**Background**

A start-up will run guided and scientific dives from yachts and small expedition ships. It needs a two-seat, untethered electric submersible with a clear acrylic sphere as its cabin and a manipulator arm. The first craft must be working with guests next season, so long approvals and unproven equipment are a risk. Four craft a year are planned.

**Goals**

- Carry a pilot and a passenger, 200 kg with their gear, at surface pressure to 305 m.
- Reach 3 knots, and dive for 10 hours at an average electrical load of 1.7 kW.
- Lift 15 kg at the arm's full reach, which is at least 1.4 m from its shoulder. A dead arm must not hold the craft down.
- Float with at least 1.2 t of reserve buoyancy, so that people can board at sea.
- Let adults in from above through a clear opening of at least 450 mm.
- Keep both people alive for 96 hours in an emergency.
- Give at least 100 kg of lift by a hand action from the seats, without power.

**Constraints**

- Deck space: 3.6 m long, 2.8 m wide and 2.1 m high, hatch shut.
- The ship's crane takes 4 t, with the crew aboard. Allow 2 g for hoisting and setting down on a bare deck.
- The ship charges at 120 V and 24 V DC.
- The craft works in sea water and strong sun. Outside electrics are IP68. The acrylic follows ASME PVHO-1.
- The maker is a small marine fabrication yard that cuts, bends, welds, machines and paints. Its suppliers offer mouldings, castings, forgings, extrusions, sheet forming, printing, pressure equipment and subsea electrics.

# The design

**What 305 metres and a ship's crane ask**

Sea pressure at 305 m is 1,025 × 9.81 × 305 = 3.07 MPa. The other hard case is the crane: 3,100 kg of craft and 200 kg of people weigh 32 kN, and 2 g doubles that. In the water the same 3,300 kg must displace 3,220 litres.

**The sphere sets the buoyancy**

The sphere is 1,600 mm outside with an 80 mm wall, which leaves 1,440 mm inside for two seats side by side. It displaces 2,145 litres. Stress at the inner face is 1.5 × 3.07 × 800³/(800³ − 720³) = 17 MPa. A 60 mm wall would raise it to 22 MPa, and acrylic creeps, so I keep 80. The two hemispheres are bought as PVHO-1 castings and bonded.

The battery pods add about 480 litres. Gas bottles, housings, foam and structure give the rest. Fourteen lead blocks of 19.3 kg, 270 kg in all, trim the craft. Saving weight elsewhere would therefore mostly buy more lead, and this decides several materials below.

**Two holes in the acrylic**

People enter at the top; pipes and cables enter at the bottom. Both openings are cones with their apex at the sphere's centre, so the inserts load the acrylic much as the missing shell would. A 2 mm polycarbonate gasket keeps aluminium off acrylic, and O-rings seal at each edge.

The hatch is 500 mm clear. At depth the sea holds the lid shut with 3.07 MPa × π × 301² = 870 kN inside the seal, so the lock only has to squeeze the seal at the surface. Three roller-tipped dogs do that under ramped catches, worked from either side. A torsion spring carries an estimated 122 of the lid's 127 N m.

**Ballast beside the sphere, weight below it**

A tank above the sphere would spoil the view. Two pontoons beside it keep the view and steady the craft afloat. They are open below, so depth puts no pressure difference across their 10 mm walls. I estimate 1,400 kg of water in all. A 60-litre pressure tank trims the last kilograms.

Batteries in the cabin would put hydrogen and 120 V beside the crew. They go into two pods, one low on each side, which also carry the skids. The pods are 355.6 mm aluminium pipe with a 19 mm wall. A long pipe of this size buckles at 2E/(1 − ν²) × (t/D)³ = 24 MPa; with a 10 mm wall it would be 3.4 MPa, too close to 3.07.

Lithium would be lighter, but lightness gains little here and its approval takes time. Fourteen lead-acid blocks of 12 V and 105 Ah hold 17.6 kWh: ten in series for 120 V, four for 24 V.

**Lifting a craft whose hatch is over its centre of gravity**

A single eye would have to stand over the hatch. I use three: a main eye behind the hatch for 23 kN, and two at the bow for 5.3 kN each, together slightly more than the weight. The ship must then carry a spreader frame.

The frame is welded from stainless 316, with side rails of 80 × 80 × 8 mm box. Aluminium would lose strength at every weld, for a saving that lead would take back. A 150 mm box arch carries the main eye. A doubler stiffens each side rail where the bow overhangs the arch's brace.

**Four thrusters**

Two thrusters push forward. Two on the arch are canted 40 degrees from upright, so one pair gives both heave and sway. Each motor gives 13 N m at 1,500 rpm, or 2 kW, straight to the propeller. A gearbox would add parts and another oil space. The motors are oil-filled at sea pressure, so their housings need not resist depth.

**An arm worked by cylinders**

Electric joints would need a sealed motor and reducer at each pivot. Hydraulic cylinders need one power unit. At 140 bar a 25 mm bore pushes 6.9 kN.

- Shoulder: 15 kg at 1.59 m takes 234 N m, and the arm itself about 180. The cylinder's 91 mm lever gives 630 N m with the arm level.
- Elbow: nearly straight, its lever falls to 42 mm and gives 289 N m. The load takes 157, forearm and hand about 80.
- Wrist pitch: 256 N m when straight, against 79 for the load plus the hand.
- Slew: at least 210 N m. A 10-degree list asks about 80.
- Roll: the motor gives 30 N m; 15 kg held 150 mm off the axis takes 22.

Check valves hold the load. The links are anodised aluminium cheeks with stainless trusses, on 20 mm pins in acetal. The jaw opens by spring when power fails.

**Getting up without power**

An electric release fails with the batteries. Instead a 146 kg steel weight rides on a bar under the hull. A quarter turn of a handle between the seats lets it go, which gives 127 kg of lift after its own displacement. Two hands with 100 N each on the 230 mm handle give 23 N m. A plunger guards against a careless turn.

**What four craft a year allows**

Most metal pieces are sawn, laser-cut, turned or milled, which needs no tooling. Pontoons are rotomoulded HDPE: three moulds serve the four tanks, since both aft tanks are alike. Slotted mounting holes let them grow in the sun. Fairings are vacuum-formed ASA with draft. Propellers are sintered nylon and ducts are printed. Pod seal faces stand 49 mm clear of the girth welds, and cap faces are cut after the domes are welded on.

Valves, penetrators, bottles, cylinders, motors, hydraulic power unit and life support are bought.

**Lines through one plate**

Three cable penetrators and eleven small pipes enter through the bottom plate, each pipe with a stop valve inside. Only 24 V and signals enter the cabin. The stop button opens contactors inside the pods, so 120 V then ends there. Arm hoses run between the cheeks.

**Building and servicing**

The frame is welded and painted. Pontoons and loaded pods follow, then the sphere with its inserts comes in over the bow. The drop weight is hung next, and the cabin is fitted out through the hatch. Bottles, stern housings, thrusters, lid, fairings and arm finish the craft. For service, both caps of a pod come off, each with a two-screw band; the battery tray is then unscrewed and slides out forward.

**Check against the brief**

- Depth, 305 m: stresses worked above; the sphere's PVHO-1 rating at its highest temperature has to be worked out, and the whole is to be proved by pressure test.
- Crew and gear, 200 kg: to be proved by weighing and trimming; the 270 kg of lead can be cut if the craft comes out heavy.
- Speed, 3 knots: missed. The plain helical blades give about 2.3 knots; drag at 3 is (3/2.3)² = 1.7 times as great. Better blades come first, but useful power must grow (3/2.3)³ = 2.2 times, so both main thrusters also need larger propellers and stronger motors, sized by a towing test. Their drives, cables and fuses grow too, back to the fuses in the pods.
- Ten hours at 1.7 kW: missed on paper, and still to be tested. Rated capacity gives 1.76 kW, but only with both banks emptied and the load split as they are. Such blocks are rated over 20 hours; over ten they give about 7% less, or 1.64 kW. Both banks need larger blocks in longer pods, whose weight can replace trim lead; the real split of the load, the cold at depth and the blocks' ageing set their size, and whether such pods still fit the deck must be checked.
- Arm: met by calculation, 15 kg at 1.59 m. With the jaw tucked within 0.9 m of the slew axis, a stalled slew can overload the links. This stays open: the slew cylinder's lines need relief valves, set to what the links bear there.
- Dead arm: met for anything the jaw grips, since it opens. A line snagged in the links could still hold the craft. The arm must therefore drop off at its stub by a hand-worked release from the cabin, with hose couplings that pull apart; the force it takes, its way through the hull and how the arm slips off the top of the stub in every pose have to be worked out.
- Reserve buoyancy, 1.2 t: about 1.4 t estimated; to be tested afloat.
- Opening, 450 mm: met, 500.
- Life support, 96 hours: oxygen and fan power met by calculation, absorbent not shown. Three 16-litre oxygen bottles at 200 bar last 160 hours at half a litre a minute each, and 150 at the end of a ten-hour dive. Two bottles would leave only some 96 hours then, and the last few bar can't be drawn. One bottle is the main bank and two are the reserve. The fan takes 5 W × 96 h = 480 Wh of the emergency batteries' 768. Each person breathes out about 4.5 kg of CO2 in 96 hours; a 5.5 kg canister of lithium hydroxide takes 5.1 kg only if all of it reacts, so its real capacity in the cold must be tested, and larger canisters fitted if it falls short. The other three bottles hold 3 × 16 × 232 = 11,100 litres of air; emptying the pontoons afloat and the 60-litre tank at 305 m takes about 3,400.
- Hand-released lift, 100 kg: met, 127; the turning force at depth is to be tested.
- Size: met, 3.2 × 2.5 × 1.9 m.
- Crane, 4 t: met at 3.3 t, which leaves 0.7 t for the spreader frame; 2 g in hoisting to be proved by load test. For setting down at 2 g, the stresses in skids, pod brackets and hangers have yet to be worked out.
- Charging at 120 V and 24 V: met, one socket each.
- IP68 and PVHO-1: specified; to be certified.
- Sea water and strong sun: anodes guard the metal and slots let the pontoons grow, but the anodes' life and the cabin's heat on deck aren't worked out.
- Guests next season: open until suppliers and certifier give their dates and the changes above are scheduled.

The model that follows doesn't have the changes for speed, hours and arm yet. Until it has all three, it can't be released for building.

design.py (build123d, millimetres) builds the pieces and their assembly, and ends with product, the parts list, where each made piece names the folder of its shop programs. Its other words: bodies: what moves as one, the first standing still; joins: how the copies of a body hold; joints: a tree, each at 0 in the pose drawn; stops: copies that meet at the end of a range; loops: pins that close a linkage; followers: pushed along until they touch; springs: their two ends; cables: drawn only; order: each copy with the way it comes from, and how far; show: about six seconds of the product at work; carries: the load of its use; yearly: how many are made in a year; spec: the ratings, loads, sizes and flows of such a product; drives: what moves each axis; tools: tool points with their payload; balances: it walks, flies, swims or balances; tolerances: datums, sizes and fits that matter, by piece. Part 1 of 6:

FILE: design.py
"""Two-seat submersible with an acrylic sphere, rated to 305 m. Bow toward -y, port toward +x, skids on z = 0."""
import functools
import math

from build123d import *


PORT, STARBOARD, AFT, FORE, UP, DOWN = (Vector(v) for v in ((1, 0, 0), (-1, 0, 0), (0, 1, 0), (0, -1, 0), (0, 0, 1), (0, 0, -1)))
SIDES = (1, -1)
PITCH = {3: 0.5, 4: 0.7, 5: 0.8, 6: 1, 8: 1.25, 10: 1.5, 12: 1.75, 16: 2}  # ISO 261, coarse
CLEAR = {3: 3.4, 4: 4.5, 5: 5.5, 6: 6.6, 8: 9, 10: 11, 12: 13.5, 16: 17.5}  # ISO 273, medium
HEX = {6: (10, 4, 5.2, 7), 10: (16, 6.4, 8.4, 11.4), 12: (18, 7.5, 10.8, 14.4), 16: (24, 10, 14.8, 19.6)}  # flats, bolt head, nut, nut with insert
PORT_THREAD, PORT_PITCH, PLUG_L = 16, 1.5, 46  # M16x1.5 ports of bulkhead connectors and valves
MOTOR_THREAD, POD_THREAD, POD_PLUG = 20, 36, (60, 0, 48)  # M20x1.5 and M36x1.5 ports of the 120 V connectors, and where the cable leaves the larger
# In the outlines a corner is (u, v), (u, v, radius) or (u, v, -chamfer); turned sections are (r, z).

# Frame: welded 316 box sections and plate, free flooding. Hoisted with its crew at 2 g, the craft stresses them to 170 MPa
BOX, BOX_WALL, FLOOD_HOLE = 80, 8, 12
RAIL_X, RAIL_Z, RAIL_Y = 690, 440, (-735, 1590)
RAIL_TOP, RAIL_UNDER = RAIL_Z + BOX / 2, RAIL_Z - BOX / 2
BOW_BEAM_Y, MID_BEAM_Y = RAIL_Y[0] + BOX / 2, 810
DOUBLER_H, DOUBLER_Y = 40, (-245, 470)  # deepens each rail where the bow overhangs the brace
KEEL_Y, KEEL_TOP, KEEL_DEPTH, KEEL_WALL, KEEL_PLATE_T = (-205, 250), 200, 60, 5, 12
KEEL_PLATE_W, KEEL_WINDOW = 460, (270, 124)
KEEL_BOLT_R = 170
KEEL_UNDER = KEEL_TOP - KEEL_DEPTH
GUARD, GUARD_W, GUARD_T, GUARD_SCREWS = [(-40, -2), (225, -2), (225, 40)], 1300, 4, [(x, s * 18) for x in (-600, -200, 200, 600) for s in SIDES]  # under the lines that enter the hull
ARCH, ARCH_WALL, ARCH_Y, ARCH_Z, ARCH_HALF, CANT = 150, 8, 825, 1435, 900, 40  # the canted thrusters lean 40 degrees from upright
PAD_T, THRUSTER_PAD, THRUSTER_SHIFT = 10, (206, 200), 22  # each thruster sits downhill on its pad, so that the duct clears the edge
BRACE, BRACE_WALL, BRACE_SPREAD, BRACE_LEAN = 50, 5, 545, 36
HULL_PAD, HULL_PAD_T = [(0, 0), (-40, 0), (-40, 12, 4), (12, 48, 6), (49, 1, 6), (12, -40, 4), (0, -40)], 20  # pressed 3 mm by the sphere
LIFT_EYE, LIFT_EYE_D, LIFT_EYE_T, LIFT_PLATE_T = (470, 1785), 34, 40, 12  # takes an EN 13889 bow shackle of 9.5 t: pin 32, jaw 46, eyes 68
LIFT_PLATE_X = (LIFT_EYE_T + LIFT_PLATE_T) / 2
LIFT_TONGUE = [(385, 1785, 55), (470, 1875, 55), (640, 1777, 10), (545, 1645, 10)]
LIFT_PLATE = [(990, 1290, 60), (765, 1290, 30), (722, 1395, 60), (630, 1585, 400), (487, 1710, 10), (564, 1809, 10), (780, 1690, 400), (990, 1535, 60)]
LIFT_WEB, LIFT_WEBS = (230, 10), [((560, 1666), -40), ((625, 1756), -33)]  # two flat bars close the plates to a box: where each leaves the eye, and its slope
# The hatch lies over the centre of gravity, so the crane's spreader frame has a plumb leg to the main eye and one to each bow eye, and the boat hangs level.
# The main eye then bears 23 kN; at 2 g and 10 degrees off plumb that is 160 MPa at the edge of its plates.
BOW_EYE_AT, BOW_EYE_RISE, BOW_EYE_D = (680, -545), 35, 13  # each bears 5.3 kN, by an EN 13889 shackle of 1 t: pin 11, jaw 17
HANGER_Y, HANGER_T = (-430, 705), 10
OUTRIGGER_Y, OUTRIGGER_W, OUTRIGGER_T, OUTRIGGER_TOP, OUTRIGGER_TAPER, OUTRIGGER_TIP = (-635, -335, 480, 800, 1170), 200, 12, 440, 867, 1165
HANGER_EAR = [(649.5, RAIL_UNDER), (649.5, 470), (630, 470, 10), (590, RAIL_UNDER, 40)]  # the hanger forks round the rail and is welded to both its walls, so the skid's moment goes in as shear
HANGER = [(490, 150, 20), (785, 150, 10), (785, 320), (865, 412), (865, 428), (730, 428), (730, 400), *HANGER_EAR, (490, 400, 10)]
HANGER_BOLTS = [(745, 190), (745, 350), (690, 270)]
GUSSET = [(660, 400), (660, 375, 10), (760, 375, 40), (865, 416), (865, 428), (730, 428), (730, 400)]
STERN_Y, STERN_SPAN, ANGLE, ANGLE_WALL = 1370, 264, 80, 10  # two angles, heel to heel
FOOT_PITCH, FOOT_BOLT_Z, VESSEL_X, VESSEL_Z = 200, 525, 425, 790
FOOT_SHIM = (13, 37, 3)  # the vessels drop between the beams with this play on each side
FOOT_SPAN = STERN_SPAN - 2 * FOOT_SHIM[2]
TRIM, TRIM_AT, TRIM_PITCH = (150, 50, 230), (567, 275), 140
TRIM_SHELF, TRIM_PLATE = (TRIM[0], 410, 6), (100, 10, 210)  # the lead stands on a shelf, and an end plate spreads the nuts' 10 kN to 0.5 MPa
TRIM_ROOT, TRIM_SHELF_Z = HANGER_Y[0] - HANGER_T / 2, TRIM_AT[1] - TRIM[2] / 2 - TRIM_SHELF[2]
TRIM_STIRRUP = [(465, RAIL_UNDER), (465, 130, 15), (665, 130, 15), (665, 350), (700, RAIL_UNDER), (645, RAIL_UNDER), (645, TRIM_SHELF_Z, 3), (489, TRIM_SHELF_Z, 3), (489, RAIL_UNDER)]
TRIM_STACKS = (8, 6)  # port and starboard, before the bow hanger: neutral and within 2 degrees of level, with 200 kg aboard and 20 litres in the variable tank
ANODE, ANODE_Z, ANODE_PITCH = (50, 25, 150), 280, 100
SMALL_ANODE, SMALL_ANODE_PITCH, POD_ANODE, SEAT_ANODE_Y = (100, 30, 20), 60, (-222, 25), 333  # each pod and the hatch seat has its own

# Pontoons: a fore and an aft main ballast tank each side, 1400 kg of sea water in all
PONTOON_X, PONTOON_HALF, PONTOON_FLOOR = 987, 250, 442
PONTOON_WALL = 10
NOSE_Y, DECK_Z, STERN_END = -1455, 1072, 1620
CROWN_R, CORNER_R = 560, 122  # the cross curve of deck, nose and chin
SHEER = [(NOSE_Y, 915, 146), (-1250, 1012, 600), (-700, DECK_Z, 3500), (930, DECK_Z, 700), (STERN_END, 765, 146), (STERN_END, 520, 146), (1300, 412, 800), (-1020, 412, 1500), (NOSE_Y, 465, 205)]
BULKHEAD_Y, BULKHEAD_GAP, TANK_EDGE = 620, 10, 24
SCALLOP_R = 940
RECESS_Y, RECESS_Z, RECESS_H, RECESS_R, RECESS_EDGE = -1345, 738, 112, 20, 16
PONTOON_BOLT_X, PONTOON_BOLT_PITCH, FORE_MOUNTS, AFT_MOUNTS = (PONTOON_X - 155, PONTOON_X + 155), 110, OUTRIGGER_Y[:3], OUTRIGGER_Y[3:]  # close to the bilges, which bring the lift down
FLOOD_D, FLOOD_X, FORE_FLOODS, AFT_FLOODS = 50, (875, 1099), (-780, -490, -100, 250), (950,)
VENT_D, VENT_PAD, VENT_FLANGE, VENT_SCREW_R, VENT_PILOT = 38, 116, 96, 38, (0, 42, 18)  # each vent stands on a flat pad, its mouth flush with the inside
FORE_VENTS, AFT_VENTS = (-470, 480), (720,)  # the long tank has one at each end of its deck, so it empties bow up or bow down
VENT_PAD_H, VENT_PAD_SLOPE = 9, 20
VENT_Z, GASKET_FITTED = DECK_Z + 2, 2.4  # 3 mm gaskets, squeezed a fifth
BLOW_AT = ((FLOOD_X[0], 100), (PONTOON_X, 1300))  # a check valve in the floor of each tank
SMALL_RIVET_NUT, LARGE_RIVET_NUT = (5, 7, 28, 10, 1), (12, 16, 35, 30, 2)  # thread, shank and its length, flange and its thickness
RIVET_NUT_GRIP, WIDE_WASHER = PONTOON_WALL + 3, (13, 37, 3)  # the thread starts behind the wall and the bulge; the washers bridge the outriggers' slots
COVER_T, COVER_H, COVER_GAP, COVER_TURN, COVER_TAIL, COVER_CORNER = 4, 184, 2.6, 84, 14, 20
COVER_SCREW_TURNS, COVER_SCREW_PITCH = (-74, -14, 0, 14, 74), 158
LAMP_X, LAMP_D, LAMP_L, LAMP_PITCH = (885, 1053), 84, 74, 104
LAMP_FOOT, LAMP_HOLE = (LAMP_PITCH + 20, 56), 32  # the plug comes out through the hole, with the slack of its cable

# Battery pods: 14 inch pipe, schedule 80, with domed caps under V-bands
POD_D, POD_WALL, POD_X = 355.6, 19.05, 970
SKID_W, SHOE_H, SKID_RAIL_H, SKID_L, SKID_RAKE, SKID_PITCH = 50, 47, 20, 2150, 20, 490
SHOE_SINK = 32  # keeps the screw heads off the deck
POD_Z = SHOE_H + SKID_RAIL_H + POD_D / 2
POD_Y, POD_HALF, COLLAR_L, COLLAR_BORE = -75, 1115, 24, 312  # middle, and from there to the joint faces
WELD_NECK = 65  # keeps the heat of the weld from the seal face
WELD_ROOT, WELD_BEVEL = 160, 16  # a single bevel of 51 degrees against the pipe: the girth seams are welded through the whole wall, and radiographed
V_FLANGE = [(183, 0), (183, 8), (175, 11), (173, 11)]
POD_COLLAR = [(COLLAR_BORE / 2, 0, -1), (164.8, 0), (164.8, 4.2), (171.8, 4.2), (171.8, 0), *V_FLANGE, (173, WELD_NECK - WELD_BEVEL), (WELD_ROOT, WELD_NECK), (COLLAR_BORE / 2, WELD_NECK)]
PILOT = [(COLLAR_BORE / 2 - 0.2, -4, -0.5), (COLLAR_BORE / 2 - 0.2, 0)]
CAP_COLLAR = [(148, -4), *PILOT, *V_FLANGE, (173, COLLAR_L), (148, COLLAR_L)]
POD_SEAL = (329.57, 5.33)  # AS568-382
POD_DOME = (170, 10, 70, 1)  # inside radius, wall, half angle, depth of the flat at the pole
AFT_POD_DOME = (*POD_DOME[:3], 2.5)  # its wider flat seats the battery connector
HOOP_D, HOOP_T, HOOP_Y = 384, 12, -897
BATTERY, BATTERY_GAP, BATTERY_COUNT, TERMINAL = (173, 306, 207), 2, 7, (55, 115)  # the largest of BCI group 27, between foam pads
BATTERY_PITCH = BATTERY[1] + BATTERY_GAP
TRAY_T, TRAY_HALF, TRAY_FLOOR, TRAY_END_T, SILL_Y, SILL_SCREW_X = 3, 1109, -118, 12, 1099, 40
TRAY_SIDE = (BATTERY[0] + TRAY_T) / 2 + BATTERY_GAP
SLIDE_BED, ISOLATOR_RISE = (173.4, 2086, 12), 130  # the loaded tray slides in on the bed with 450 N
TRAY = [(-TRAY_SIDE, 0), (-TRAY_SIDE, TRAY_FLOOR - TRAY_T / 2), (TRAY_SIDE, TRAY_FLOOR - TRAY_T / 2), (TRAY_SIDE, 0)]
BANKS = ((0, 1), (2, 6))  # first and last block of the 24 V bank, and of this half of the 120 V bank
PROBE, PROBE_DROP, LIMBER_D, LIMBERS = (20, 18, 5), 132, 8, [(s * 22, -146) for s in SIDES]  # a leak probe hangs behind each cap's seal, its tips 3 mm off the bottom
BAND_SCREW_R, BAND_LUG, BAND_LEAN = 194, 16, 20
TRAY_END_Y = (BATTERY_COUNT * BATTERY_PITCH + BATTERY_GAP + TRAY_END_T) / 2

# Pressure hull; heights from the centre of the sphere. The polar cones have their apex there.
HULL_Z, HULL_R, HULL_WALL, HATCH_BORE = 1000, 800, 80, 500
TOP_CONE, BOTTOM_CONE, GASKET_T = 23, 15, 2
SEAT_FOOT, SEAT_FLANGE, SEAT_TOP, SEAT_R, LEDGE_Z, LEDGE_R = 655, 742, 752, 348, 712, 278
HATCH_SEAL, HATCH_GROOVE = (582.68, 6.99), (291.3, 300.9, 5.6)  # AS568-472, 50 Shore: the dogs squeeze it 10%, a metre of water 20%
BOTTOM_RIM, BOTTOM_WELL, BOTTOM_FLANGE, BOTTOM_FACE, BOTTOM_R, WELL_R = 687, 738, 778, 788, 230, 140
KEEPER_T, TOP_KEEPER, BOTTOM_KEEPER = 12, (250, 261, 305, 12), (145, 162, 215, 8)  # radii of bore, screws and rim, screws in all
TOP_CUSHIONS, BOTTOM_CUSHIONS = ((574, 10), (626, 10)), ((396, 10), (420, 10))  # O-rings on the acrylic: 90 Shore inside, 70 outside
# A lip closes the groove of each outer ring to 1.5 mm from the acrylic, and each inner ring lies in a rebate of its keeper
TOP_LIP, BOTTOM_LIP, KEEPER_REBATE = (323, 327, 733.5), (220, BOTTOM_R, 770.7), 5  # inner and outer radius, height
PENETRATOR_PITCH, PENETRATOR_Y, PENETRATOR_D = 44, (-75, -37, 1), 20
PENETRATOR_ROWS = (("radio", "signals", "cabin power"), ("main air", "main oxygen", "tank pilot", "tank blow", "reserve oxygen", "reserve air"),
                   ("starboard blow", "starboard vent pilot", "sea", "port vent pilot", "port blow"))
PENETRATORS = {name: ((k - (len(row) - 1) / 2) * PENETRATOR_PITCH, y) for row, y in zip(PENETRATOR_ROWS, PENETRATOR_Y) for k, name in enumerate(row)}
GAS_LINES, GAS_PLUG_L, CABLE_PLUG = PENETRATOR_ROWS[1] + PENETRATOR_ROWS[2], 26, (15, 0, 36)
HULL_VALVE_Z, HULL_VALVE_OUTLET, VALVE_WELL = 340, 45, (256, 80)  # their nuts stand above the keeper's screws, and their wheels through a well in the floor
HULL_VALVES, VALVE_THREAD_L = {"Hull valve": 138, "Medium hull valve": 173, "Tall hull valve": 208}, 14  # three heights in turn: wheels at one height stand 76 apart
GAS_STEM_L = HULL_VALVE_Z + VALVE_THREAD_L - HULL_Z + BOTTOM_FACE

# Hatch
LID_R, LID_RIM_T, BOSS_UNDER, BOSS_TOP, THRUST_D = 312, 28, 816, 858, 42
LID_TOP, LID_WELL_R, LID_WELL_SLOPE = SEAT_TOP + LID_RIM_T, 255, 30
LID = [(0, BOSS_TOP), (26, BOSS_TOP, -1), (26, 848), (143, 848, 510), (287, LID_TOP, 11), (LID_R, LID_TOP, -1), (LID_R, SEAT_TOP, -1), (284, SEAT_TOP), (284, SEAT_TOP + 1),
       (LID_WELL_R, SEAT_TOP + 1), (LID_WELL_R - (BOSS_UNDER - SEAT_TOP - 1) / math.tan(math.radians(LID_WELL_SLOPE)), BOSS_UNDER), (0, BOSS_UNDER)]  # one piece; at 305 m, 90 MPa (175 at the edge of the bore), and it lifts 0.02 at the seal
SPINDLE_D, SPINDLE_SEAL, RUN = 20, (15.54, 2.62), 0.05  # AS568-114; RUN is the running clearance, off the shaft
SLEEVE_D, SLEEVE_FLANGE, SLEEVE_SEAL, SLEEVE_SEAL_Z = 30, 3, (26, 2.5), -6  # acetal keeps the steel spindles off the aluminium
SLEEVE_BORE = 20.25  # the spindle still runs free when press fit, water and sun have closed it
EQUALISER_AT, CABIN_RELIEF_AT, EQUALISER_SEAT = (48, 36, 845), (-48, -36, 845), 36
DOG_D, DOG_Z, DOG_R, DOG_TURN, DOG_START, ROLLER = 22, 727, (14, 255), 40, 0, (26, 12, 10, 23)  # KR 26: diameter, width, M10x1 stud and its length
DOG_ROOT_D, DOG_HUB_R, ROLLER_SHANK = 32, 36, (10.02, 11.5)  # the stud's plain 11 mm lie in a reamed bore; the tapered dogs yield at 0.3 bar in the cabin
HATCH_DOG = [(0, DOG_R[0] - 3.75), (10, DOG_R[0] - 3.75), (DOG_ROOT_D / 2, DOG_R[0] - 0.15), (DOG_ROOT_D / 2, 46), (DOG_D / 2, DOG_R[1] - 10), (DOG_D / 2, DOG_R[1], -0.5), (0, DOG_R[1])]  # its root seats in the point of the drilled socket
CATCH = [(13, 0), (44, 0), (44, 38), (-50, 38, -2), (-50, 31), (-44, 29.6), (-14, 28.4), (13, 28.4, 4)]  # ramped hook: 1.2 kN on the three takes 25 N m; the sea closes the last 0.4
CATCH_W, CATCH_R, CATCH_SCREWS, CATCH_SINK = 20, 262, (22, 35), 10.5
DETENT_AT, DETENT_BALL, DETENT_STROKE = (2, -7.2, 0), 10, 3.5  # it takes 20 N m to roll a dog back over the ball
HANDLE_L, HANDLE_T, HANDLE_FLATS, HANDLE_Z = 280, 10, 14, BOSS_TOP + SLEEVE_FLANGE + 0.2
HINGE_X, HINGE_RISE, HINGE_LUG_Y, HINGE_ARM_Y, HATCH_OPEN = -400, 23.5, 117, 102, 100  # open, the lid leans on its stop 10 degrees past upright
HINGE_SCREWS, LEAF_SCREWS = (338, (7, 20, 27)), (300.5, (10, 26))  # radius, and angles to each side
HOLD_OPEN_R, HOLD_OPEN_TURN = 36, 101  # there a plunger drops into the arm of the open lid
PLUNGER_D, PLUNGER_THREAD_L, PLUNGER_STROKE, PLUNGER_TONGUE = 10, 12, 10, 3  # pulled and given a quarter turn, the knob rests on its tongue and frees the hand
SPRING_WIRE, SPRING_R, SPRING_COILS, SPRING_L, SPRING_LEG, SPRING_BAR_D, ARBOR = 12, 34, 14.25, 174, 60, 20, (50, 14.5)  # 720 MPa with the hatch shut, 830 inside the coil
SPRING_ENDS, SPRING_NOTCH = ((170, 260), (80, -10)), 36  # where the fixed and the moving leg leave the coil, and their headings
GRAB_Y, GRAB_W, GRAB_H, GRAB_D, GRAB_BEND, GRAB_PITCH = -295, 110, 42, 12, 24, 138

# Drop weight, on a quarter-turn bar
RELEASE_Y, WEIGHT, WEIGHT_SLOT, RELEASE_BAR = 115, (1200, 170, 60), (170, 74), (30, 130, 12)
SOLE_T, SOLE_WELL, SOLE_WALL = 40, 144, 28  # bar and shaft lie in a well of the weight's lower plate, 19 mm above its underside
RELEASE_PAD_D, RELEASE_PAD_T, RELEASE_PADS = 16, 3, [(0, s * (RELEASE_BAR[1] - RELEASE_BAR[0]) / 2) for s in SIDES]  # the weight rides on two acetal pads
GUIDE_X, GUIDE_D, WEIGHT_GAP, GUIDE_SEAT, GUIDE_SINK = 190, 40, 6, 10, 14
GUIDE_SLEEVE, STEADY_SLEEVE, SLEEVE_PRESS = (8.5, 12), (6.5, 9), 0.1  # bore and outside: screws through acetal are tightened on steel sleeves
GUIDE_PIN = [(GUIDE_SLEEVE[1] / 2, 0), (30, 0, -0.5), (30, 0.5 - WEIGHT_GAP), (19.3, 0.5 - WEIGHT_GAP), (10, -21.5), (GUIDE_SLEEVE[1] / 2, -21.5)]  # an acetal cone of 60 degrees: the weight is free of it as soon as it sinks
RELEASE_TOP, RELEASE_PIN_Z, RELEASE_KNOB_Z, TOMMY_Z = 368, 392, 530, 700  # the handle stands above the cushions, between the seats
RELEASE_PIN, TOMMY = (16, 100), (16, 230)  # the pin stops on a floor post at each end of the quarter turn
RELEASE_STEM_D, RELEASE_STEM_Z = 24, (485, 722)
CROSS_BOLT_Z, CROSS_HOLE, COLUMN_FLATS, COLUMN_FLAT_H = (348, 512), 10.2, 30, 20  # shaft and stem are bolted into the column, above the rim of the well
RELEASE_GUIDE, RELEASE_GUIDE_PITCH, SAFETY_RISE = (90, 60, 40), 72, 26  # steadies the column, and carries the plunger that locks it

# Cabin: every piece passes the hatch
FLOOR_Z, FLOOR_T, FLOOR_R, BEARER = 446, 10, 425, (760, 40, 25)
FLOOR_POST, FLOOR_POSTS = (25, 6), [(s * 69, y) for s in SIDES for y in (75, -100)]
SEAT_T, STAND_AT, STAND_W, STAND_H, STAND_FEET = 6, (230, 100), 200, 150, [(a * 60, b * 147) for a in SIDES for b in SIDES]
STAND = [(-162, 3), (-116, 3), (-116, STAND_H - 3), (116, STAND_H - 3), (116, 3), (162, 3)]
PAN, PAN_R, PAN_SHIFT, PAN_SCREWS, BACK_SCREWS = (360, 380), 90, 35, [(a * 60, b * 80) for a in SIDES for b in SIDES], [(s * 70, 160) for s in SIDES]
BACK_W, BACK_L, BACK_LEAN, BACK_ROOT = 340, 560, 12, 195
CONSOLE_Y, CONSOLE_L, CONSOLE_H, CONSOLE_T, CONSOLE_FEET = -260, 280, 300, 5, [(a * 106, b * 110) for a in SIDES for b in SIDES]
CONSOLE_SIDE = [(120, 2.5), (80, 2.5), (80, CONSOLE_H - 2.5), (48, CONSOLE_H - 2.5)]
FLOOR_HOLE_Y, FLOOR_HOLE_D = CONSOLE_Y + 90, 90
PANEL_Y, PANEL_SCREWS = (-225, 140), [(s * 58, y) for s in SIDES for y in (125, 20)]
JOYSTICK_Y, STOP_Y, GAS_PANEL_Y, SCREEN_Y, UNIT_PITCH, GAS_PITCH, EAR_T = 100, 35, -80, -195, 84, 156, 4
SIDE_PANEL_RISE, LOCKER, LOCKER_RISE = 215, (180, 116, 110), 78  # the locker's screw pitch, height and depth
BREAKER_RISE = 115
SCRUBBER_Y, SCRUBBER_D, SCRUBBER_H, SCRUBBER_PITCH, STOWED_PITCH = 335, 150, 420, 176, 170
RESERVE, RESERVE_RISE = (256, 400, 120), 260  # screw pitch, length and depth

# Gas bottles stand in a row behind the sphere: the main banks to starboard, two of air and one of oxygen, and the reserve to port, one of air and two of oxygen
BOTTLE_D, BOTTLE_L, BOTTLE_X, BOTTLE_PITCH, BOTTLE_SETBACK, BOTTLE_SEAT = 171, 880, 305, 185, 105, 140
SHELF_Z, SHELF_T = 240, 5
BOTTLE_RACK, BOTTLE_YOKE = [(2.5, 295), (2.5, -2.5), (200, -2.5)], [(-7.5, 70), (-7.5, 2.5), (200, 2.5)]
BOTTLE_HOLE, BOTTLE_RING = 152, (132, 168, 8)  # rubber rings keep 5 mm between the bottles and the plates
STRAP_RISE, STRAP_W, STRAP_T, STRAP_PITCH, YOKE_SLOT = 272, 30, 5, 40, (24, 9)  # each bottle has a strap of its own, and the yoke comes down on the longest
YOKE_SCREWS = [(s * x, 48) for s in SIDES for x in (540, 572)]

# Variable ballast tank of 60 litres, electronics housing and hydraulic power unit
TANK_D, TANK_WALL, TANK_L, TANK_HEAD = 406.4, 6.35, 350, (218, 6, 65, 1)
TANK_BOSS, TANK_HOLE, LEVEL_PROBE_Y = (31.75, 16), 32, 90
HOUSING_Y, HOUSING_END_T = (1110, 1540), 50
HOUSING_END = [(0, -HOUSING_END_T), (173, -HOUSING_END_T), (173, -WELD_BEVEL), (WELD_ROOT, 0), (0, 0)]
HOUSING_LID = [(0, -4), *PILOT, *V_FLANGE, (173, 30, -1), (0, 30)]
SOCKETS = {"port pod": ("Battery", -32, 112), "starboard pod": ("Battery", 32, 112),
           "port main": ("Motor", -100, 58), "port vertran": ("Motor", -60, 58), "charger": ("Supply", -20, 58), "pump": ("Supply", 20, 58), "starboard vertran": ("Motor", 60, 58), "starboard main": ("Motor", 100, 58),
           "signals": ("Signal", -100, -75), "cabin power": ("Lamp", 100, -75), "port lamp": ("Lamp", -20, -75), "inner lamp": ("Lamp", 20, -75), "outer lamp": ("Lamp", 60, -75),
           "solenoids": ("Signal", 0, -115), "depth": ("Signal", -60, -75), "tank level": ("Signal", 45, -115), "service charger": ("Charge", -45, -115)}  # connector and place; the chargers' take blank plugs to dive
CONNECTORS = {"Battery": (POD_THREAD, "4 x 150 A and 6 pilots", 900), "Motor": (MOTOR_THREAD, "3 x 40 A and 5 signals", 170), "Supply": (MOTOR_THREAD, "2 x 40 A", 170),
              "Charge": (MOTOR_THREAD, "2 x 40 A and 2 pilots", 170), "Lamp": (PORT_THREAD, "2 x 15 A", 110), "Signal": (PORT_THREAD, "16 x 3 A", 110)}  # thread, contacts and grams
CHASSIS, CHASSIS_W, CHASSIS_T, CHASSIS_TOP, CHASSIS_SCREWS = [(-3, 30), (-3, -23), (-450, -23)], 280, 6, -20, [(x, 12) for x in (-100, 0, 100)]
DRIVE_PITCH, DRIVE_AT = 110, [(s * 68, y) for y in (-130, -250) for s in SIDES]
CONTACTOR_PITCH, CONTACTOR_AT, FUSES_AT = 70, {"main": (0, -345), "pump": (-92, -345), "charger": (92, -345)}, (0, -415)
MODULE_PITCH, PRECHARGE_AT, MONITOR_AT, IO_AT = 54, (102, -415), (-102, -415), (102, -190)
SERVICE_FUSES_AT, DIODE_AT = (-102, -190), (-102, -305)
BOARD, BOARD_HOLES, BOARD_Y, SPACER_H = (130, 80, 1.6), [(a * 60, b * 35) for a in SIDES for b in SIDES], (-110, -205, -300, -395), 10
BOARD_CORNER, BOARD_SUPPLY, BOARD_INPUT, BOARD_OUTPUTS = 3, (-54, 20), (8, -32), [(16 * k - 32, 26) for k in range(6)]
MAST_X = (-420, -250, 250, 420)
FLOAT, FLOAT_X, FLOAT_SHIFT, FLOAT_STUD = (360, 500, 230), 182, 20, 260  # two buoyancy blocks under the stern beams
DECK_FLOAT, DECK_FLOAT_R, INSERT_AT, INSERT_DEPTH = (1110, 540, 120), 90, (440, 180), 16  # and one under the aft deck
YOKE_HOLE_Y, YOKE_HOLE_D = 50, 60

SKIN_T, STAY_D = 5, 20
FAIRING_Y, FAIRING_AFT, FAIRING_HALF, FAIRING_UNDER, FAIRING_EDGE, FAIRING_DRAFT, FAIRING_CUT_R = -890, -600, 730, 385, 70, 3, 750
FAIRING_ARCH = [(800, 330), (800, 480), (540, 660, 220), (0, 690, 3000), (-540, 660, 220), (-800, 480), (-800, 330)]
FAIRING_SCREWS = [(s * x, z) for s in SIDES for x, z in ((412, 458), (636, 422))]
NOTCH_W, NOTCH_TOP = 772, 546
DECK_PLAN, DECK_Y, DECK_FRONT, DECK_UNDER, DECK_TOP, DECK_POST_X, STERN_GAUGE = (1290, 900, 150), 1285, 1085, 990, 1170, 221, 48

# Bow rack
RACK, RACK_W, RACK_T = [(-1.5, 400), (-1.5, 538.5), (-153.5, 538.5), (-153.5, 512)], 760, 3
RIB, RIB_T, RIB_PITCH, RIB_COUNT = [(-3, 400), (-3, 537, -7), (-140, 537), (-140, 522), (-72, 400, 12)], 6, 62, 13
RACK_RAILS, RACK_RAIL_D = [(-62, 442), (-45, 415)], 14
RACK_SCREWS = [(k * RIB_PITCH / 2, 459) for k in (-9, -3, 3, 9)]

# Thrusters: 2 kW and about 600 N each, direct drive, oil filled; z runs from the middle of the motor to the propeller
# With these plain helical blades the two mains give about 2.3 knots of the rated 3
MAIN_X = 480
MOTOR_R, MOTOR_HALF, STATOR_D, ROTOR_D, STACK, CAP_SCREW_R, CAP_FLANGE = 66, 62, 110, 71, (-44, 36), 60.5, 8
NOSE_BEARING, TAIL_BEARING, SHAFT_SEAL, MOTOR_SEAL = (20, 27, 42, 12), (20, 28.6, 47, 14), (19, 35, 7), (105.44, 2.62)  # 6004 and 6204
SPIGOT_Z, TAIL_Z, RETAINER_R, CONNECTOR_R, NOSE_Z = 50, 115, 30, 34, 88
MOTOR_HOUSING = [(55, -62, -1), (66, -62, -0.5), (66, 62, -0.5), (55, 62, -1), (55, 46), (52, 46), (52, STACK[1]), (55, STACK[1])]
SPIGOT = [(54.97, SPIGOT_Z, -0.8), (54.97, 54), (52.9, 54), (52.9, 57.6), (54.97, 57.6), (54.97, MOTOR_HALF), (MOTOR_R, MOTOR_HALF, -0.5), (MOTOR_R, MOTOR_HALF + CAP_FLANGE, -0.5)]
NOSE_CAP = [(0, 70), (18, 70), (18, 63), (21, 63), (21, SPIGOT_Z, -0.5), *SPIGOT, (54, 70), (54, NOSE_Z, 5), (0, NOSE_Z)]
TAIL_CAP = [(11, 70), (20, 70), (20, 63.9), (23.5, 63.9), (23.5, SPIGOT_Z, -0.5), *SPIGOT, (50, 70), (50, 76), (27, TAIL_Z), (17.5, TAIL_Z, -0.8), (17.5, 108), (11, 108)]
HUB, DRIVE_PIN = (120, 166), (8, 45, 126)
THRUSTER_SHAFT = [(0, -63), (10, -63, -0.8), (10, -50), (12.48, -50, -0.5), (12.48, 36), (14, 36), (14, 40), (13, 40), (13, 49.9), (10, 49.9), (10, 63.9), (9.5, 63.9), (9.5, 65.2), (10, 65.2),
                  (10, 68), (SHAFT_SEAL[0] / 2, 70), (SHAFT_SEAL[0] / 2, HUB[0], -0.8), (7.98, HUB[0]), (7.98, HUB[1] - 0.5, -0.5), (0, HUB[1] - 0.5)]  # the bearing passes clear over the seal's track
HUB_R, PROP_R, PROP_PITCH, PROP_Z, BLADES = 27, 96, 250, 143, 3
BLADE = [(18, 44, 16), (45, 56, 12), (66, 64, 8.5), (84, 74, 5.5), (102, 80, 3.4)]  # radius, chord, thickness
DUCT = [(111, 104, 2), (114, 110, 6), (105, 186, 1.5), (101, 186, 1.5), (98, 162, 100), (98, 122, 30)]
STRUT, STRUT_T = [(54, 73), (66, 70), (112, 110), (106, 116), (54, 84)], 14
DUCT_RING_T, DUCT_SLEEVE_D, DUCT_SLEEVE_L = 6, 9, 8  # the tail cap is clamped through steel sleeves, whose flanges keep the duct
DUCT_SLEEVE = [(2.65, 0), (DUCT_SLEEVE_D / 2, 0, -0.3), (DUCT_SLEEVE_D / 2, DUCT_RING_T), (7.5, DUCT_RING_T), (7.5, DUCT_SLEEVE_L, -0.3), (2.65, DUCT_SLEEVE_L)]
CLAMP_H, CLAMP_W, CLAMP_T, CLAMP_BOLT_Y = 85, 196, 40, 82

# Arm: black cheeks under stainless trusses; its nodes are (x, z)
SLEW_AT, PLATE_T, PIN_D, BUSH_D, BUSH_FLANGE, WASHER_T = (-340, -1000), 10, 20, 25, 4.6, 3
SHOULDER, ELBOW, WRIST = (-217, 646), (216, 942), (623, 609)
SHOULDER_RAM, ELBOW_RAM, WRIST_RAM_ROOT = ((-171, 566), (41, 863)), ((-16, 656), (272, 870)), (413, 777)
UPPER_KNOTS, FORE_KNOTS = [(-88, 758), (92, 785)], [(309, 938), (415, 699), (551, 686), (514, 652)]
UPPER_NODES, FORE_NODES = [SHOULDER, ELBOW_RAM[0], ELBOW, SHOULDER_RAM[1], *UPPER_KNOTS], [ELBOW, ELBOW_RAM[1], WRIST_RAM_ROOT, WRIST, *FORE_KNOTS]
UPPER_RIM, UPPER_BAYS = (0, 1, 2, 3), [(0, 1, 4), (4, 1, 5), (4, 5, 3), (3, 5, 2)]
FORE_RIM, FORE_BAYS = (0, 1, 5, 3, 4), [(0, 1, 4), (1, 5, 2), (4, 1, 2, 6), (2, 5, 7, 6), (7, 3, 6)]
INNER_HALF, OUTER_HALF, CHEEK_MARGIN, TRUSS_T, TRUSS_BAR = 25, 40, 22, 3, 12
UPPER_SPACER, FORE_SPACER = [(25, 775), (165, 919), (100, 890)], [(325, 921), (425, 817), (375, 830)]
SPACER_MARGIN, SPACER_SPIGOT, SPIGOT_POSITION = 15, (PIN_D - RUN, 9.5), 0.07  # its first two corners have a spigot in each cheek, behind a bar of the truss
BASE_Z, YOKE_BLOCK_H, YOKE_NOSE, YOKE_REACH, YOKE_SCREW_X = (510, 665), 35, 25, 80, (48, 68)
BASE_PLATE = [(-388, 55), (-388, -35, 15), (35, -35, 34), (35, 35, 34), (-20, 35, 20), (-60, 55)]
SLEW_LEVER, SLEW_LEVER_TURN, SLEW_RAM_ROOT, SLEW_RAM_Z, LUG_W = 98, -34, (-368, 0), 585, 38
STUB_X, STUB_Y, STUB_W, STUB_T = -500, (-1035, -670), 100, 30
STUB_BOLTS = [(s * 30, y) for s in SIDES for y in (-15, 33)]
BASE_WEB_PITCH, BASE_WEB_THROAT = 130, (25, 60)  # a web on each side of the stub, cut out round the slew cylinder
EYE_R, EYE_W, BARREL_D, ROD_D = 17, 19.6, 34, 14  # 25 mm bore
CYLINDERS = {"Slew": (283, 170), "Shoulder": (294, 123), "Elbow": (288, 159), "Wrist": (219, 107)}  # shut length and stroke; the stroke ends are the stops of the joints
BUSH = [(10.05, 0.2 - PLATE_T, -0.5), (BUSH_D / 2 + 0.04, 0.2 - PLATE_T, -0.8), (BUSH_D / 2 + 0.04, 0), (17, 0), (17, BUSH_FLANGE, -0.5), (10.05, BUSH_FLANGE, -0.5)]
RAM_PORT, HOSE_D, HOSE_Y = 44, 5, 21
VALVE_PACK, VALVE_PACK_X, VALVE_PACK_Z = (190, 70, 76), -525, 436
VALVE_PACK_SCREWS = [(VALVE_PACK_X + s * 80, VALVE_PACK_Z) for s in SIDES]

# Wrist and jaw; z runs from the wrist pin to the tips
WRIST_LEAN, WRIST_LEVER, KNUCKLE_W, KNUCKLE_FOOT, KNUCKLE_SLOT = 7, (43, 55), 40, 78, 21
KNUCKLE = [(-23, -23, 22.9), (18, -23, 22.9), (34, 28, 20), (63, 36, 18), (63, 75, 18), (30, 75, 10), (24, KNUCKLE_FOOT), (-23, KNUCKLE_FOOT)]
KNUCKLE_SCREWS = [(a * 12, b * 12) for a in SIDES for b in SIDES]
WRIST_R, WRIST_SCREW_R, CAN_Z, ROLL_FACE, ROLL_SCREW_R, ROLL_BEARING_Z, UNION_Z, NECK_Z = 45, 39, (88, 248), 245, 22.5, 271, 307, 322
WRIST_BEARING, UNION_SEAL, UNION_SEAL_Z = (25, 32, 47, 12), (27.5, 2.5), (UNION_Z - 5, UNION_Z + 5)  # 6005, and O-rings of 90 Shore
NECK_BORE, NECK_BUSH_D, NECK_BUSH_Z = 32, 37, 316  # an acetal bush, reamed with the housing after pressing, bears the hand's overhang and keeps the spindle off the aluminium
PLATE_SEAL, PLATE_SEAL_Z, ROLL_SEAL, DRAIN_Z = (63, 1.5), 258, (53, 2), 296.8  # the bearings run in oil at the pressure of the sea, from the return line
WRIST_PORTS = [(STARBOARD, UNION_Z), (AFT, DRAIN_Z), (FORE, DRAIN_Z)]  # jaw, drain and bleed
CAN_SCREW_TURNS, CAN_SCREW_Z = (-125, -55), (135, 215)
WRIST_FLANGE = [(0, KNUCKLE_FOOT), (WRIST_R, KNUCKLE_FOOT, -0.5), (WRIST_R, 88, -0.5), (32.95, 88), (32.95, 91, -0.5), (0, 91)]
WRIST_CAN = [(33, 88, -0.8), (WRIST_R, 88, -0.5), (WRIST_R, 248, -0.5), (33, 248, -0.8)]
MOTOR_PLATE = [(9, 245), (32.95, 245, -0.5), (32.95, 248), (WRIST_R, 248, -0.5), (WRIST_R, 256, -0.5), (32.95, 256), (32.95, 257), (31.85, 257), (31.85, 259), (32.95, 259), (32.95, 260.5, -0.5), (9, 260.5)]
WRIST_HOUSING = [(33, 256, -0.8), (WRIST_R, 256, -0.5), (WRIST_R, NECK_Z, -0.5), (NECK_BUSH_D / 2, NECK_Z, -0.5), (NECK_BUSH_D / 2, NECK_BUSH_Z), (NECK_BORE / 2, NECK_BUSH_Z, -0.5),
                 (NECK_BORE / 2, 298.5, -0.8), (20, 298.5), (20, 295), (23.5, 295), (23.5, 260.8, -0.5), (33, 260.8)]
NECK_BUSH = [(NECK_BORE / 2, NECK_BUSH_Z), ((NECK_BUSH_D + SLEEVE_PRESS) / 2, NECK_BUSH_Z, -0.5), ((NECK_BUSH_D + SLEEVE_PRESS) / 2, NECK_Z), (NECK_BORE / 2, NECK_Z, -1)]
JAW_RAM_Z, JAW_RAM_W, PALM_SCREW, PALM_Z, PALM_BORE, JAW_T = (335, 385), 50, 19, (385, 450), 39, 10
PALM_SLOT = 2 * JAW_T + 1  # each jaw is two plates
PALM = [(-27, 385, 2), (27, 385, 2), (50, 420, 8), (50, 450, 8), (-50, 450, 8), (-50, 420, 8)]
PALM_COVER_T, PALM_COVER_SCREWS = 2, [(s * x, z) for s in SIDES for x, z in ((27.5, 395), (40, 418), (44, 444))]
JAW_PIVOT, JAW_HEEL, JAW_PIN_D, JAW_BORE, JAW_STROKE, TIP_Z = (35, 438), (-21.5, -7), 10, 10.1, 14, 540
JAW = [(10, -2), (15, 42, 40), (-24, 102, 4), (-34.8, 102, 1), (-34.8, 90), (-31, 86), (-34.8, 82), (-31, 78), (-34.8, 74), (-10, 42, 15), (-10, -2)]
SPOOL = [(3.3, 419), (19, 419, -0.5), (19, 424.85), (6, 424.85), (6, 437.15), (19, 437.15), (19, 443, -0.5), (3.3, 443)]


# ---------------------------------------------------------------- sketches and features

STANDS, HANGS = (Align.CENTER, Align.CENTER, Align.MIN), (Align.CENTER, Align.CENTER, Align.MAX)


def polar(r, angle, z=0):
    return Vector(r * math.cos(math.radians(angle)), r * math.sin(math.radians(angle)), z)


def ring_of(r, count, start=0, z=0):
    return [polar(r, start + 360 * k / count, z) for k in range(count)]


def facing(at, way):
    """The place at a point with its z along a way."""
    way = Vector(way).normalized()
    across = PORT if abs(way.X) < 0.99 else AFT
    return Location(Plane(at, x_dir=across - way * across.dot(way), z_dir=way))


def corners(points):
    """Each corner of a closed outline as one point, the two ends of its chamfer or three points of its arc."""
    spots, out = [Vector(*tuple(p)[:2]) for p in points], []
    for k, at in enumerate(spots):
        size = (*points[k], 0)[2]
        a, b = (spots[k - 1] - at).normalized(), (spots[(k + 1) % len(spots)] - at).normalized()
        if size > 0:
            half = math.radians(a.get_angle(b)) / 2
            out.append([at + a * (size / math.tan(half)), at + (a + b).normalized() * (size / math.sin(half) - size), at + b * (size / math.tan(half))])
        else:
            out.append([at - a * size, at - b * size] if size else [at])
    return out


def outline(points, plane=Plane.XY, margin=0):
    """A sketch through corners, grown all round by a margin."""
    turns = corners(points)
    if sum(a[0].cross(b[0]).Z for a, b in zip(turns, turns[1:] + turns[:1])) < 0:
        turns = [t[::-1] for t in turns[::-1]]
    edges = []
    for turn, following in zip(turns, turns[1:] + turns[:1]):
        if len(turn) > 1:
            edges.append(Edge.make_three_point_arc(*turn) if len(turn) == 3 else Edge.make_line(*turn))
        if (turn[-1] - following[0]).length > 1e-6:
            edges.append(Edge.make_line(turn[-1], following[0]))
    return plane * Face(Wire(edges).offset_2d(margin) if margin else Wire(edges))


def turned(points):
    revolve(outline(points, Plane.XZ), axis=Axis.Z)


def plate(points, thickness, plane=Plane.XY, margin=0):
    extrude(outline(points, plane, margin), thickness / 2, both=True)


def oblong(width, height, r=0, at=(0, 0)):
    return [(at[0] + a * width / 2, at[1] + b * height / 2, r) for a, b in ((1, 1), (-1, 1), (-1, -1), (1, -1))]


def bend_radius(thickness):
    return 1.5 * thickness


def folded(line, thickness):
    """The outline of a sheet that is bent along a middle line."""
    spots, sides = [Vector(p) for p in line], ([], [])
    ways = [(b - a).normalized() for a, b in zip(spots, spots[1:])]
    for at, a, b in zip(spots, ways[:1] + ways, ways + ways[-1:]):
        shift, turn = UP.cross(a + b) * (thickness / 2 / (1 + a.dot(b))), a.cross(b).Z
        for s, side in zip(SIDES, sides):
            side.append((at.X + s * shift.X, at.Y + s * shift.Y, bend_radius(thickness) + thickness * (s * turn < 0) if abs(turn) > 1e-6 else 0))
    return sides[0] + sides[1][::-1]


def through(spots, d, plane=Plane.XY):
    with Locations(*[Location(plane) * Pos(*tuple(p)[:2]) for p in spots]):
        Cylinder(d / 2, 4000, mode=Mode.SUBTRACT)


def holes(spots, d, depth, out=UP):
    with Locations(*[facing(p, out) for p in spots]):
        Cylinder(d / 2, depth, align=HANGS, mode=Mode.SUBTRACT)


def drilled(spots, d, depth, out=UP):
    holes(spots, d, depth, out)
    with Locations(*[facing(Vector(p) - out * depth, -out) for p in spots]):
        Cone(d / 2, 0, 0.3 * d, align=STANDS, mode=Mode.SUBTRACT)


def tapped(spots, size, depth, out=UP):
    """Blind threads, drilled three pitches deeper."""
    holes(spots, size, depth, out)
    drilled(spots, round(size - PITCH[size] + 0.01, 1), depth + 3 * PITCH[size], out)


def bosses(spots, d, height, out=UP):
    with Locations(*[facing(p, out) for p in spots]):
        Cylinder(d / 2, height, align=STANDS)


def block(size, at=(0, 0, 0), r=0, mode=Mode.ADD):
    """A block that stands on a point, its upright edges rounded."""
    extrude(outline(oblong(size[0], size[1], r, at), Plane.XY.offset(at[2])), size[2], mode=mode)


def hexagon(flats, z, height, mode=Mode.ADD):
    extrude(outline(ring_of(flats / math.sqrt(3), 6), Plane.XY.offset(z)), height, mode=mode)


def annulus(bore, outside, z0, z1):
    return [(bore / 2, z0), (outside / 2, z0), (outside / 2, z1), (bore / 2, z1)]


# ---------------------------------------------------------------- standard parts


def make_screw(standard, size, length):
    with BuildPart() as screw:
        Cylinder(size / 2, length, align=HANGS)
        if standard == "ISO4762":
            Cylinder({3: 2.75, 4: 3.5, 5: 4.25, 6: 5, 8: 6.5, 10: 8, 12: 9}[size], size, align=STANDS)
            hexagon({3: 2.5, 4: 3, 5: 4, 6: 5, 8: 6, 10: 8, 12: 10}[size], size, -size / 2, Mode.SUBTRACT)
        elif standard == "ISO7380":
            turned([(0, 0), (0.875 * size, 0), (0.875 * size, 0.1 * size), (0.68 * size, 0.36 * size), (0.4 * size, 0.55 * size), (0, 0.55 * size)])
            hexagon({4: 2.5, 5: 3, 6: 4, 8: 5}[size], 0.55 * size, -0.35 * size, Mode.SUBTRACT)
        elif standard == "ISO10642":
            Cone(size / 2, 1.12 * size, 0.62 * size, align=HANGS)
            hexagon(round(size / 1.5), 0, -0.4 * size, Mode.SUBTRACT)
        elif standard == "ISO4017":
            hexagon(HEX[size][0], 0, HEX[size][1])
        elif standard == "ISO4026":
            hexagon(size / 2, 0, -size / 2, Mode.SUBTRACT)
    return screw.part


def make_nut(size):
    flats, _, height, overall = HEX[size]
    with BuildPart() as nut:
        hexagon(flats, 0, height)
        Cylinder(0.45 * flats, overall, align=STANDS)
        Hole(size / 2)
    return nut.part


def make_ring(bore, outside, height):
    with BuildPart() as ring:
        turned(annulus(bore, outside, 0, height))
    return ring.part


def make_circlip(bore, outside):
    with BuildPart() as clip:
        turned(annulus(bore, outside, 0, 1.2))
        block((outside / 2, 3, 1.2), (outside / 2, 0, 0), mode=Mode.SUBTRACT)
    return clip.part


def ball_track(race, width, play=0):
    r, edge = race / 2 + play, width / 3 - play
    return [(r, 0), (r, edge), (r - 1.5, edge), (r - 1.5, width - edge), (r, width - edge), (r, width)]


def make_bearing_inner(bore, race, outside, width):
    with BuildPart() as ring:
        turned([(bore / 2, width, -0.6), (bore / 2, 0, -0.6), *ball_track(race, width)])
    return ring.part


def make_bearing_outer(bore, race, outside, width):
    with BuildPart() as ring:
        turned([(outside / 2, width, -0.6), (outside / 2, 0, -0.6), *ball_track(race, width, 0.03)])
    return ring.part


def make_o_ring(bore, cord):
    with BuildPart() as ring:
        Torus((bore + cord) / 2, cord / 2)
    return ring.part


def make_dowel(d, length):
    with BuildPart() as dowel:
        turned([(0, 0), (d / 2, 0, -d / 10), (d / 2, length, -d / 10), (0, length)])
    return dowel.part


def make_grommet(hole, wall):
    with BuildPart() as grommet:
        turned([(hole / 2 - 3, -wall - 1), (hole / 2 + 0.3, -wall - 1), (hole / 2 + 0.3, 0), (hole / 2 + 5, 0), (hole / 2 + 5, 3), (hole / 2 - 3, 3, 2)])
    return grommet.part


def make_connector(port):  # keyed wet-mate socket with its plug and face O-ring
    with BuildPart() as connector:
        Cylinder(port / 2, 12, align=HANGS)
        hexagon(port + 5, 0, 8)
        turned([(0, 8), (port / 2 + 2, 8), (port / 2 + 2, 36), (port / 2 - 1, PLUG_L), (0, PLUG_L)])
    return connector.part


def make_battery_connector():  # with a right-angle plug
    with BuildPart() as connector:
        Cylinder(POD_THREAD / 2, 12, align=HANGS)
        hexagon(46, 0, 12)
        turned([(0, 12), (22, 12), (22, 72, 4), (0, 72)])
        bosses([POD_PLUG], 34, POD_PLUG[0], STARBOARD)
    return connector.part


# ---------------------------------------------------------------- frame


def box_section(width, height, wall, plane=Plane.XY):
    return outline(oblong(width, height, 2 * wall), plane) - outline(oblong(width - 2 * wall, height - 2 * wall, wall), plane)


def make_side_rail():
    with BuildPart() as rail:
        extrude(box_section(BOX, BOX, BOX_WALL, Plane.XZ), (RAIL_Y[1] - RAIL_Y[0]) / 2, both=True)
    return rail.part


def make_rail_doubler():
    with BuildPart() as doubler:
        extrude(box_section(BOX, DOUBLER_H, KEEL_WALL, Plane.XZ), (DOUBLER_Y[1] - DOUBLER_Y[0]) / 2, both=True)
    return doubler.part


def make_mid_beam():
    with BuildPart() as beam:
        extrude(box_section(BOX, BOX, BOX_WALL, Plane.YZ), RAIL_X - BOX / 2, both=True)
        through([(0, 0)], FLOOD_HOLE)
    return beam.part


def make_bow_beam():
    with BuildPart() as beam:
        add(make_mid_beam())
        holes([(x, -BOX / 2, z - RAIL_Z) for x, z in RACK_SCREWS + VALVE_PACK_SCREWS], 8, BOX_WALL, FORE)
    return beam.part

def upright(height, depth=BOX):
    with BuildPart() as post:
        extrude(box_section(BOX, depth, BOX_WALL), height)
        through([(0, 30), (0, height - 30)], FLOOD_HOLE, Plane.YZ)
    return post.part


def make_keel_post():
    with BuildPart() as post:
        add(upright(RAIL_UNDER - DOUBLER_H - KEEL_TOP))
        holes([(0, -BOX / 2, ANODE_Z - KEEL_TOP + s * ANODE_PITCH / 2) for s in SIDES], 8, BOX_WALL, FORE)
    return post.part


def make_arch_post():
    return upright(ARCH_Z - ARCH / 2 - RAIL_TOP, ARCH)


def make_yoke_tab():
    with BuildPart() as tab:
        plate([(RAIL_X - BOX / 2, 0), (RAIL_X - BOX / 2, 90), (520, 70, 10), (520, 25, 10)], PAD_T, Plane.XZ)
        through(YOKE_SCREWS, 8, Plane.XZ)
    return tab.part


def make_keel_beam():
    with BuildPart() as beam:
        extrude(box_section(BOX, KEEL_DEPTH, KEEL_WALL, Plane.YZ), RAIL_X + BOX / 2, both=True)
        holes([(*p, -KEEL_DEPTH / 2) for p in GUARD_SCREWS], 6, KEEL_WALL, DOWN)
    return beam.part


def make_belly_guard():
    with BuildPart() as guard:
        plate(folded(GUARD, GUARD_T), GUARD_W, Plane.YZ)
        through(GUARD_SCREWS, 7)
    return guard.part


def make_keel_plate():
    with BuildPart() as keel:
        plate(oblong(KEEL_PLATE_W, KEEL_Y[1] - KEEL_Y[0] + BOX / 2, 20, (0, sum(KEEL_Y) / 2)), KEEL_PLATE_T)
        block((*KEEL_WINDOW, 40), (0, PENETRATOR_Y[1], -20), 20, Mode.SUBTRACT)
        through([(0, RELEASE_Y)], THRUST_D + 6)
        through([(s * GUIDE_X, RELEASE_Y) for s in SIDES], 8)
        with Locations(*[facing(p, DOWN) for p in ring_of(KEEL_BOLT_R, 6, z=-KEEL_PLATE_T / 2)]):
            CounterSinkHole(CLEAR[12] / 2, 13.44, counter_sink_angle=90)
    return keel.part


def make_arch_beam():
    with BuildPart() as beam:
        extrude(box_section(ARCH, ARCH, ARCH_WALL, Plane.YZ), ARCH_HALF + ARCH, both=True)
        for s in SIDES:
            split(bisect_by=Plane((s * ARCH_HALF, 0, 0), z_dir=-canted(s)))
        holes([(x, 0, ARCH / 2) for x in MAST_X], PORT_THREAD, ARCH_WALL)
    return beam.part


def canted(side):
    """The way that the end of the arch beam faces."""
    return Vector(side * polar(1, CANT).X, 0, polar(1, CANT).Y)


def make_thruster_pad():
    with BuildPart() as pad:
        plate(oblong(*THRUSTER_PAD, 12), PAD_T)
        through([(THRUSTER_SHIFT, s * CLAMP_BOLT_Y) for s in SIDES], 10)
        through([(s * 66, 0) for s in SIDES], 30)  # floods the beam
    return pad.part


def brace_length():
    return (BRACE_SPREAD - ARCH / 2) / polar(1, BRACE_LEAN).Y


def make_arch_brace():
    lean = polar(1, BRACE_LEAN)
    with BuildPart() as brace:
        extrude(box_section(BRACE, BRACE, BRACE_WALL, Plane.XY.offset(-BRACE)), brace_length() + 2 * BRACE)
        split(bisect_by=Plane((0, 0, 0), z_dir=(lean.Y, 0, lean.X)))
        split(bisect_by=Plane((0, 0, brace_length()), z_dir=(lean.X, 0, -lean.Y)))
        through([(0, BRACE), (0, round(brace_length()) - BOX)], FLOOD_HOLE, Plane.XZ)
    return brace.part


def make_hull_pad():
    with BuildPart() as pad:
        plate(HULL_PAD, HULL_PAD_T)
    return pad.part


def make_lift_plate():
    with BuildPart() as lift:
        plate(LIFT_PLATE, LIFT_PLATE_T, Plane.YZ)
        extrude(outline(oblong(ARCH + 0.3, ARCH + 0.3, 2 * ARCH_WALL, (ARCH_Y, ARCH_Z)), Plane.YZ), LIFT_PLATE_T, both=True, mode=Mode.SUBTRACT)
    return lift.part


def make_lift_eye():
    with BuildPart() as tongue:
        plate(LIFT_TONGUE, LIFT_EYE_T, Plane.YZ)
        through([LIFT_EYE], LIFT_EYE_D, Plane.YZ)
    return tongue.part


def make_lift_web():
    with BuildPart() as web:
        Box(LIFT_EYE_T, *LIFT_WEB, align=(Align.CENTER, Align.MIN, Align.CENTER))
    return web.part


def make_bow_eye():
    with BuildPart() as lug:
        plate([(-50, 0), (50, 0), (0, BOW_EYE_RISE + 45, 24)], LIFT_PLATE_T, Plane.YZ)
        through([(0, BOW_EYE_RISE)], BOW_EYE_D, Plane.YZ)
    return lug.part


def round_bar(d, length):
    with BuildPart() as bar:
        Cylinder(d / 2, length)
    return bar.part


def make_guide_pin():  # keeps the drop weight from turning, and clear of the keel plate
    with BuildPart() as cone:
        turned(GUIDE_PIN)
        holes([(0, 0, -GUIDE_SEAT)], GUIDE_SINK, 20)
    return cone.part


def screw_sleeve(bore, outside, length):
    r = (outside + SLEEVE_PRESS) / 2
    return [(bore / 2, 0), (r, 0, -0.3), (r, length), (bore / 2, length)]


def make_guide_sleeve():
    with BuildPart() as sleeve:
        turned(screw_sleeve(*GUIDE_SLEEVE, GUIDE_SEAT))
    return sleeve.part


def trim_studs():
    return [(TRIM_AT[0], TRIM_AT[1] + s * TRIM_PITCH / 2) for s in SIDES]


def make_hanger():
    with BuildPart() as hanger:
        plate(HANGER, HANGER_T, Plane.XZ)
        through(HANGER_BOLTS, CLEAR[16] + 1, Plane.XZ)
        through(trim_studs(), CLEAR[16], Plane.XZ)
    return hanger.part


def make_gusset():
    with BuildPart() as gusset:
        plate(GUSSET, HANGER_T, Plane.XZ)
    return gusset.part


def make_outrigger():
    root, half = RAIL_X + BOX / 2, OUTRIGGER_W / 2
    with BuildPart() as outrigger:
        plate([(root, -half), (OUTRIGGER_TAPER, -half), (OUTRIGGER_TIP, -85, 20), (OUTRIGGER_TIP, 85, 20), (OUTRIGGER_TAPER, half), (root, half)], OUTRIGGER_T)
        with BuildSketch():
            with Locations(*pontoon_bolts([0])):
                SlotOverall(26, 14, rotation=90)  # the tank grows with heat
        extrude(amount=OUTRIGGER_T, both=True, mode=Mode.SUBTRACT)
    return outrigger.part


def foot_bolts(x=0):
    return [(x + s * FOOT_PITCH / 2, FOOT_BOLT_Z) for s in SIDES]
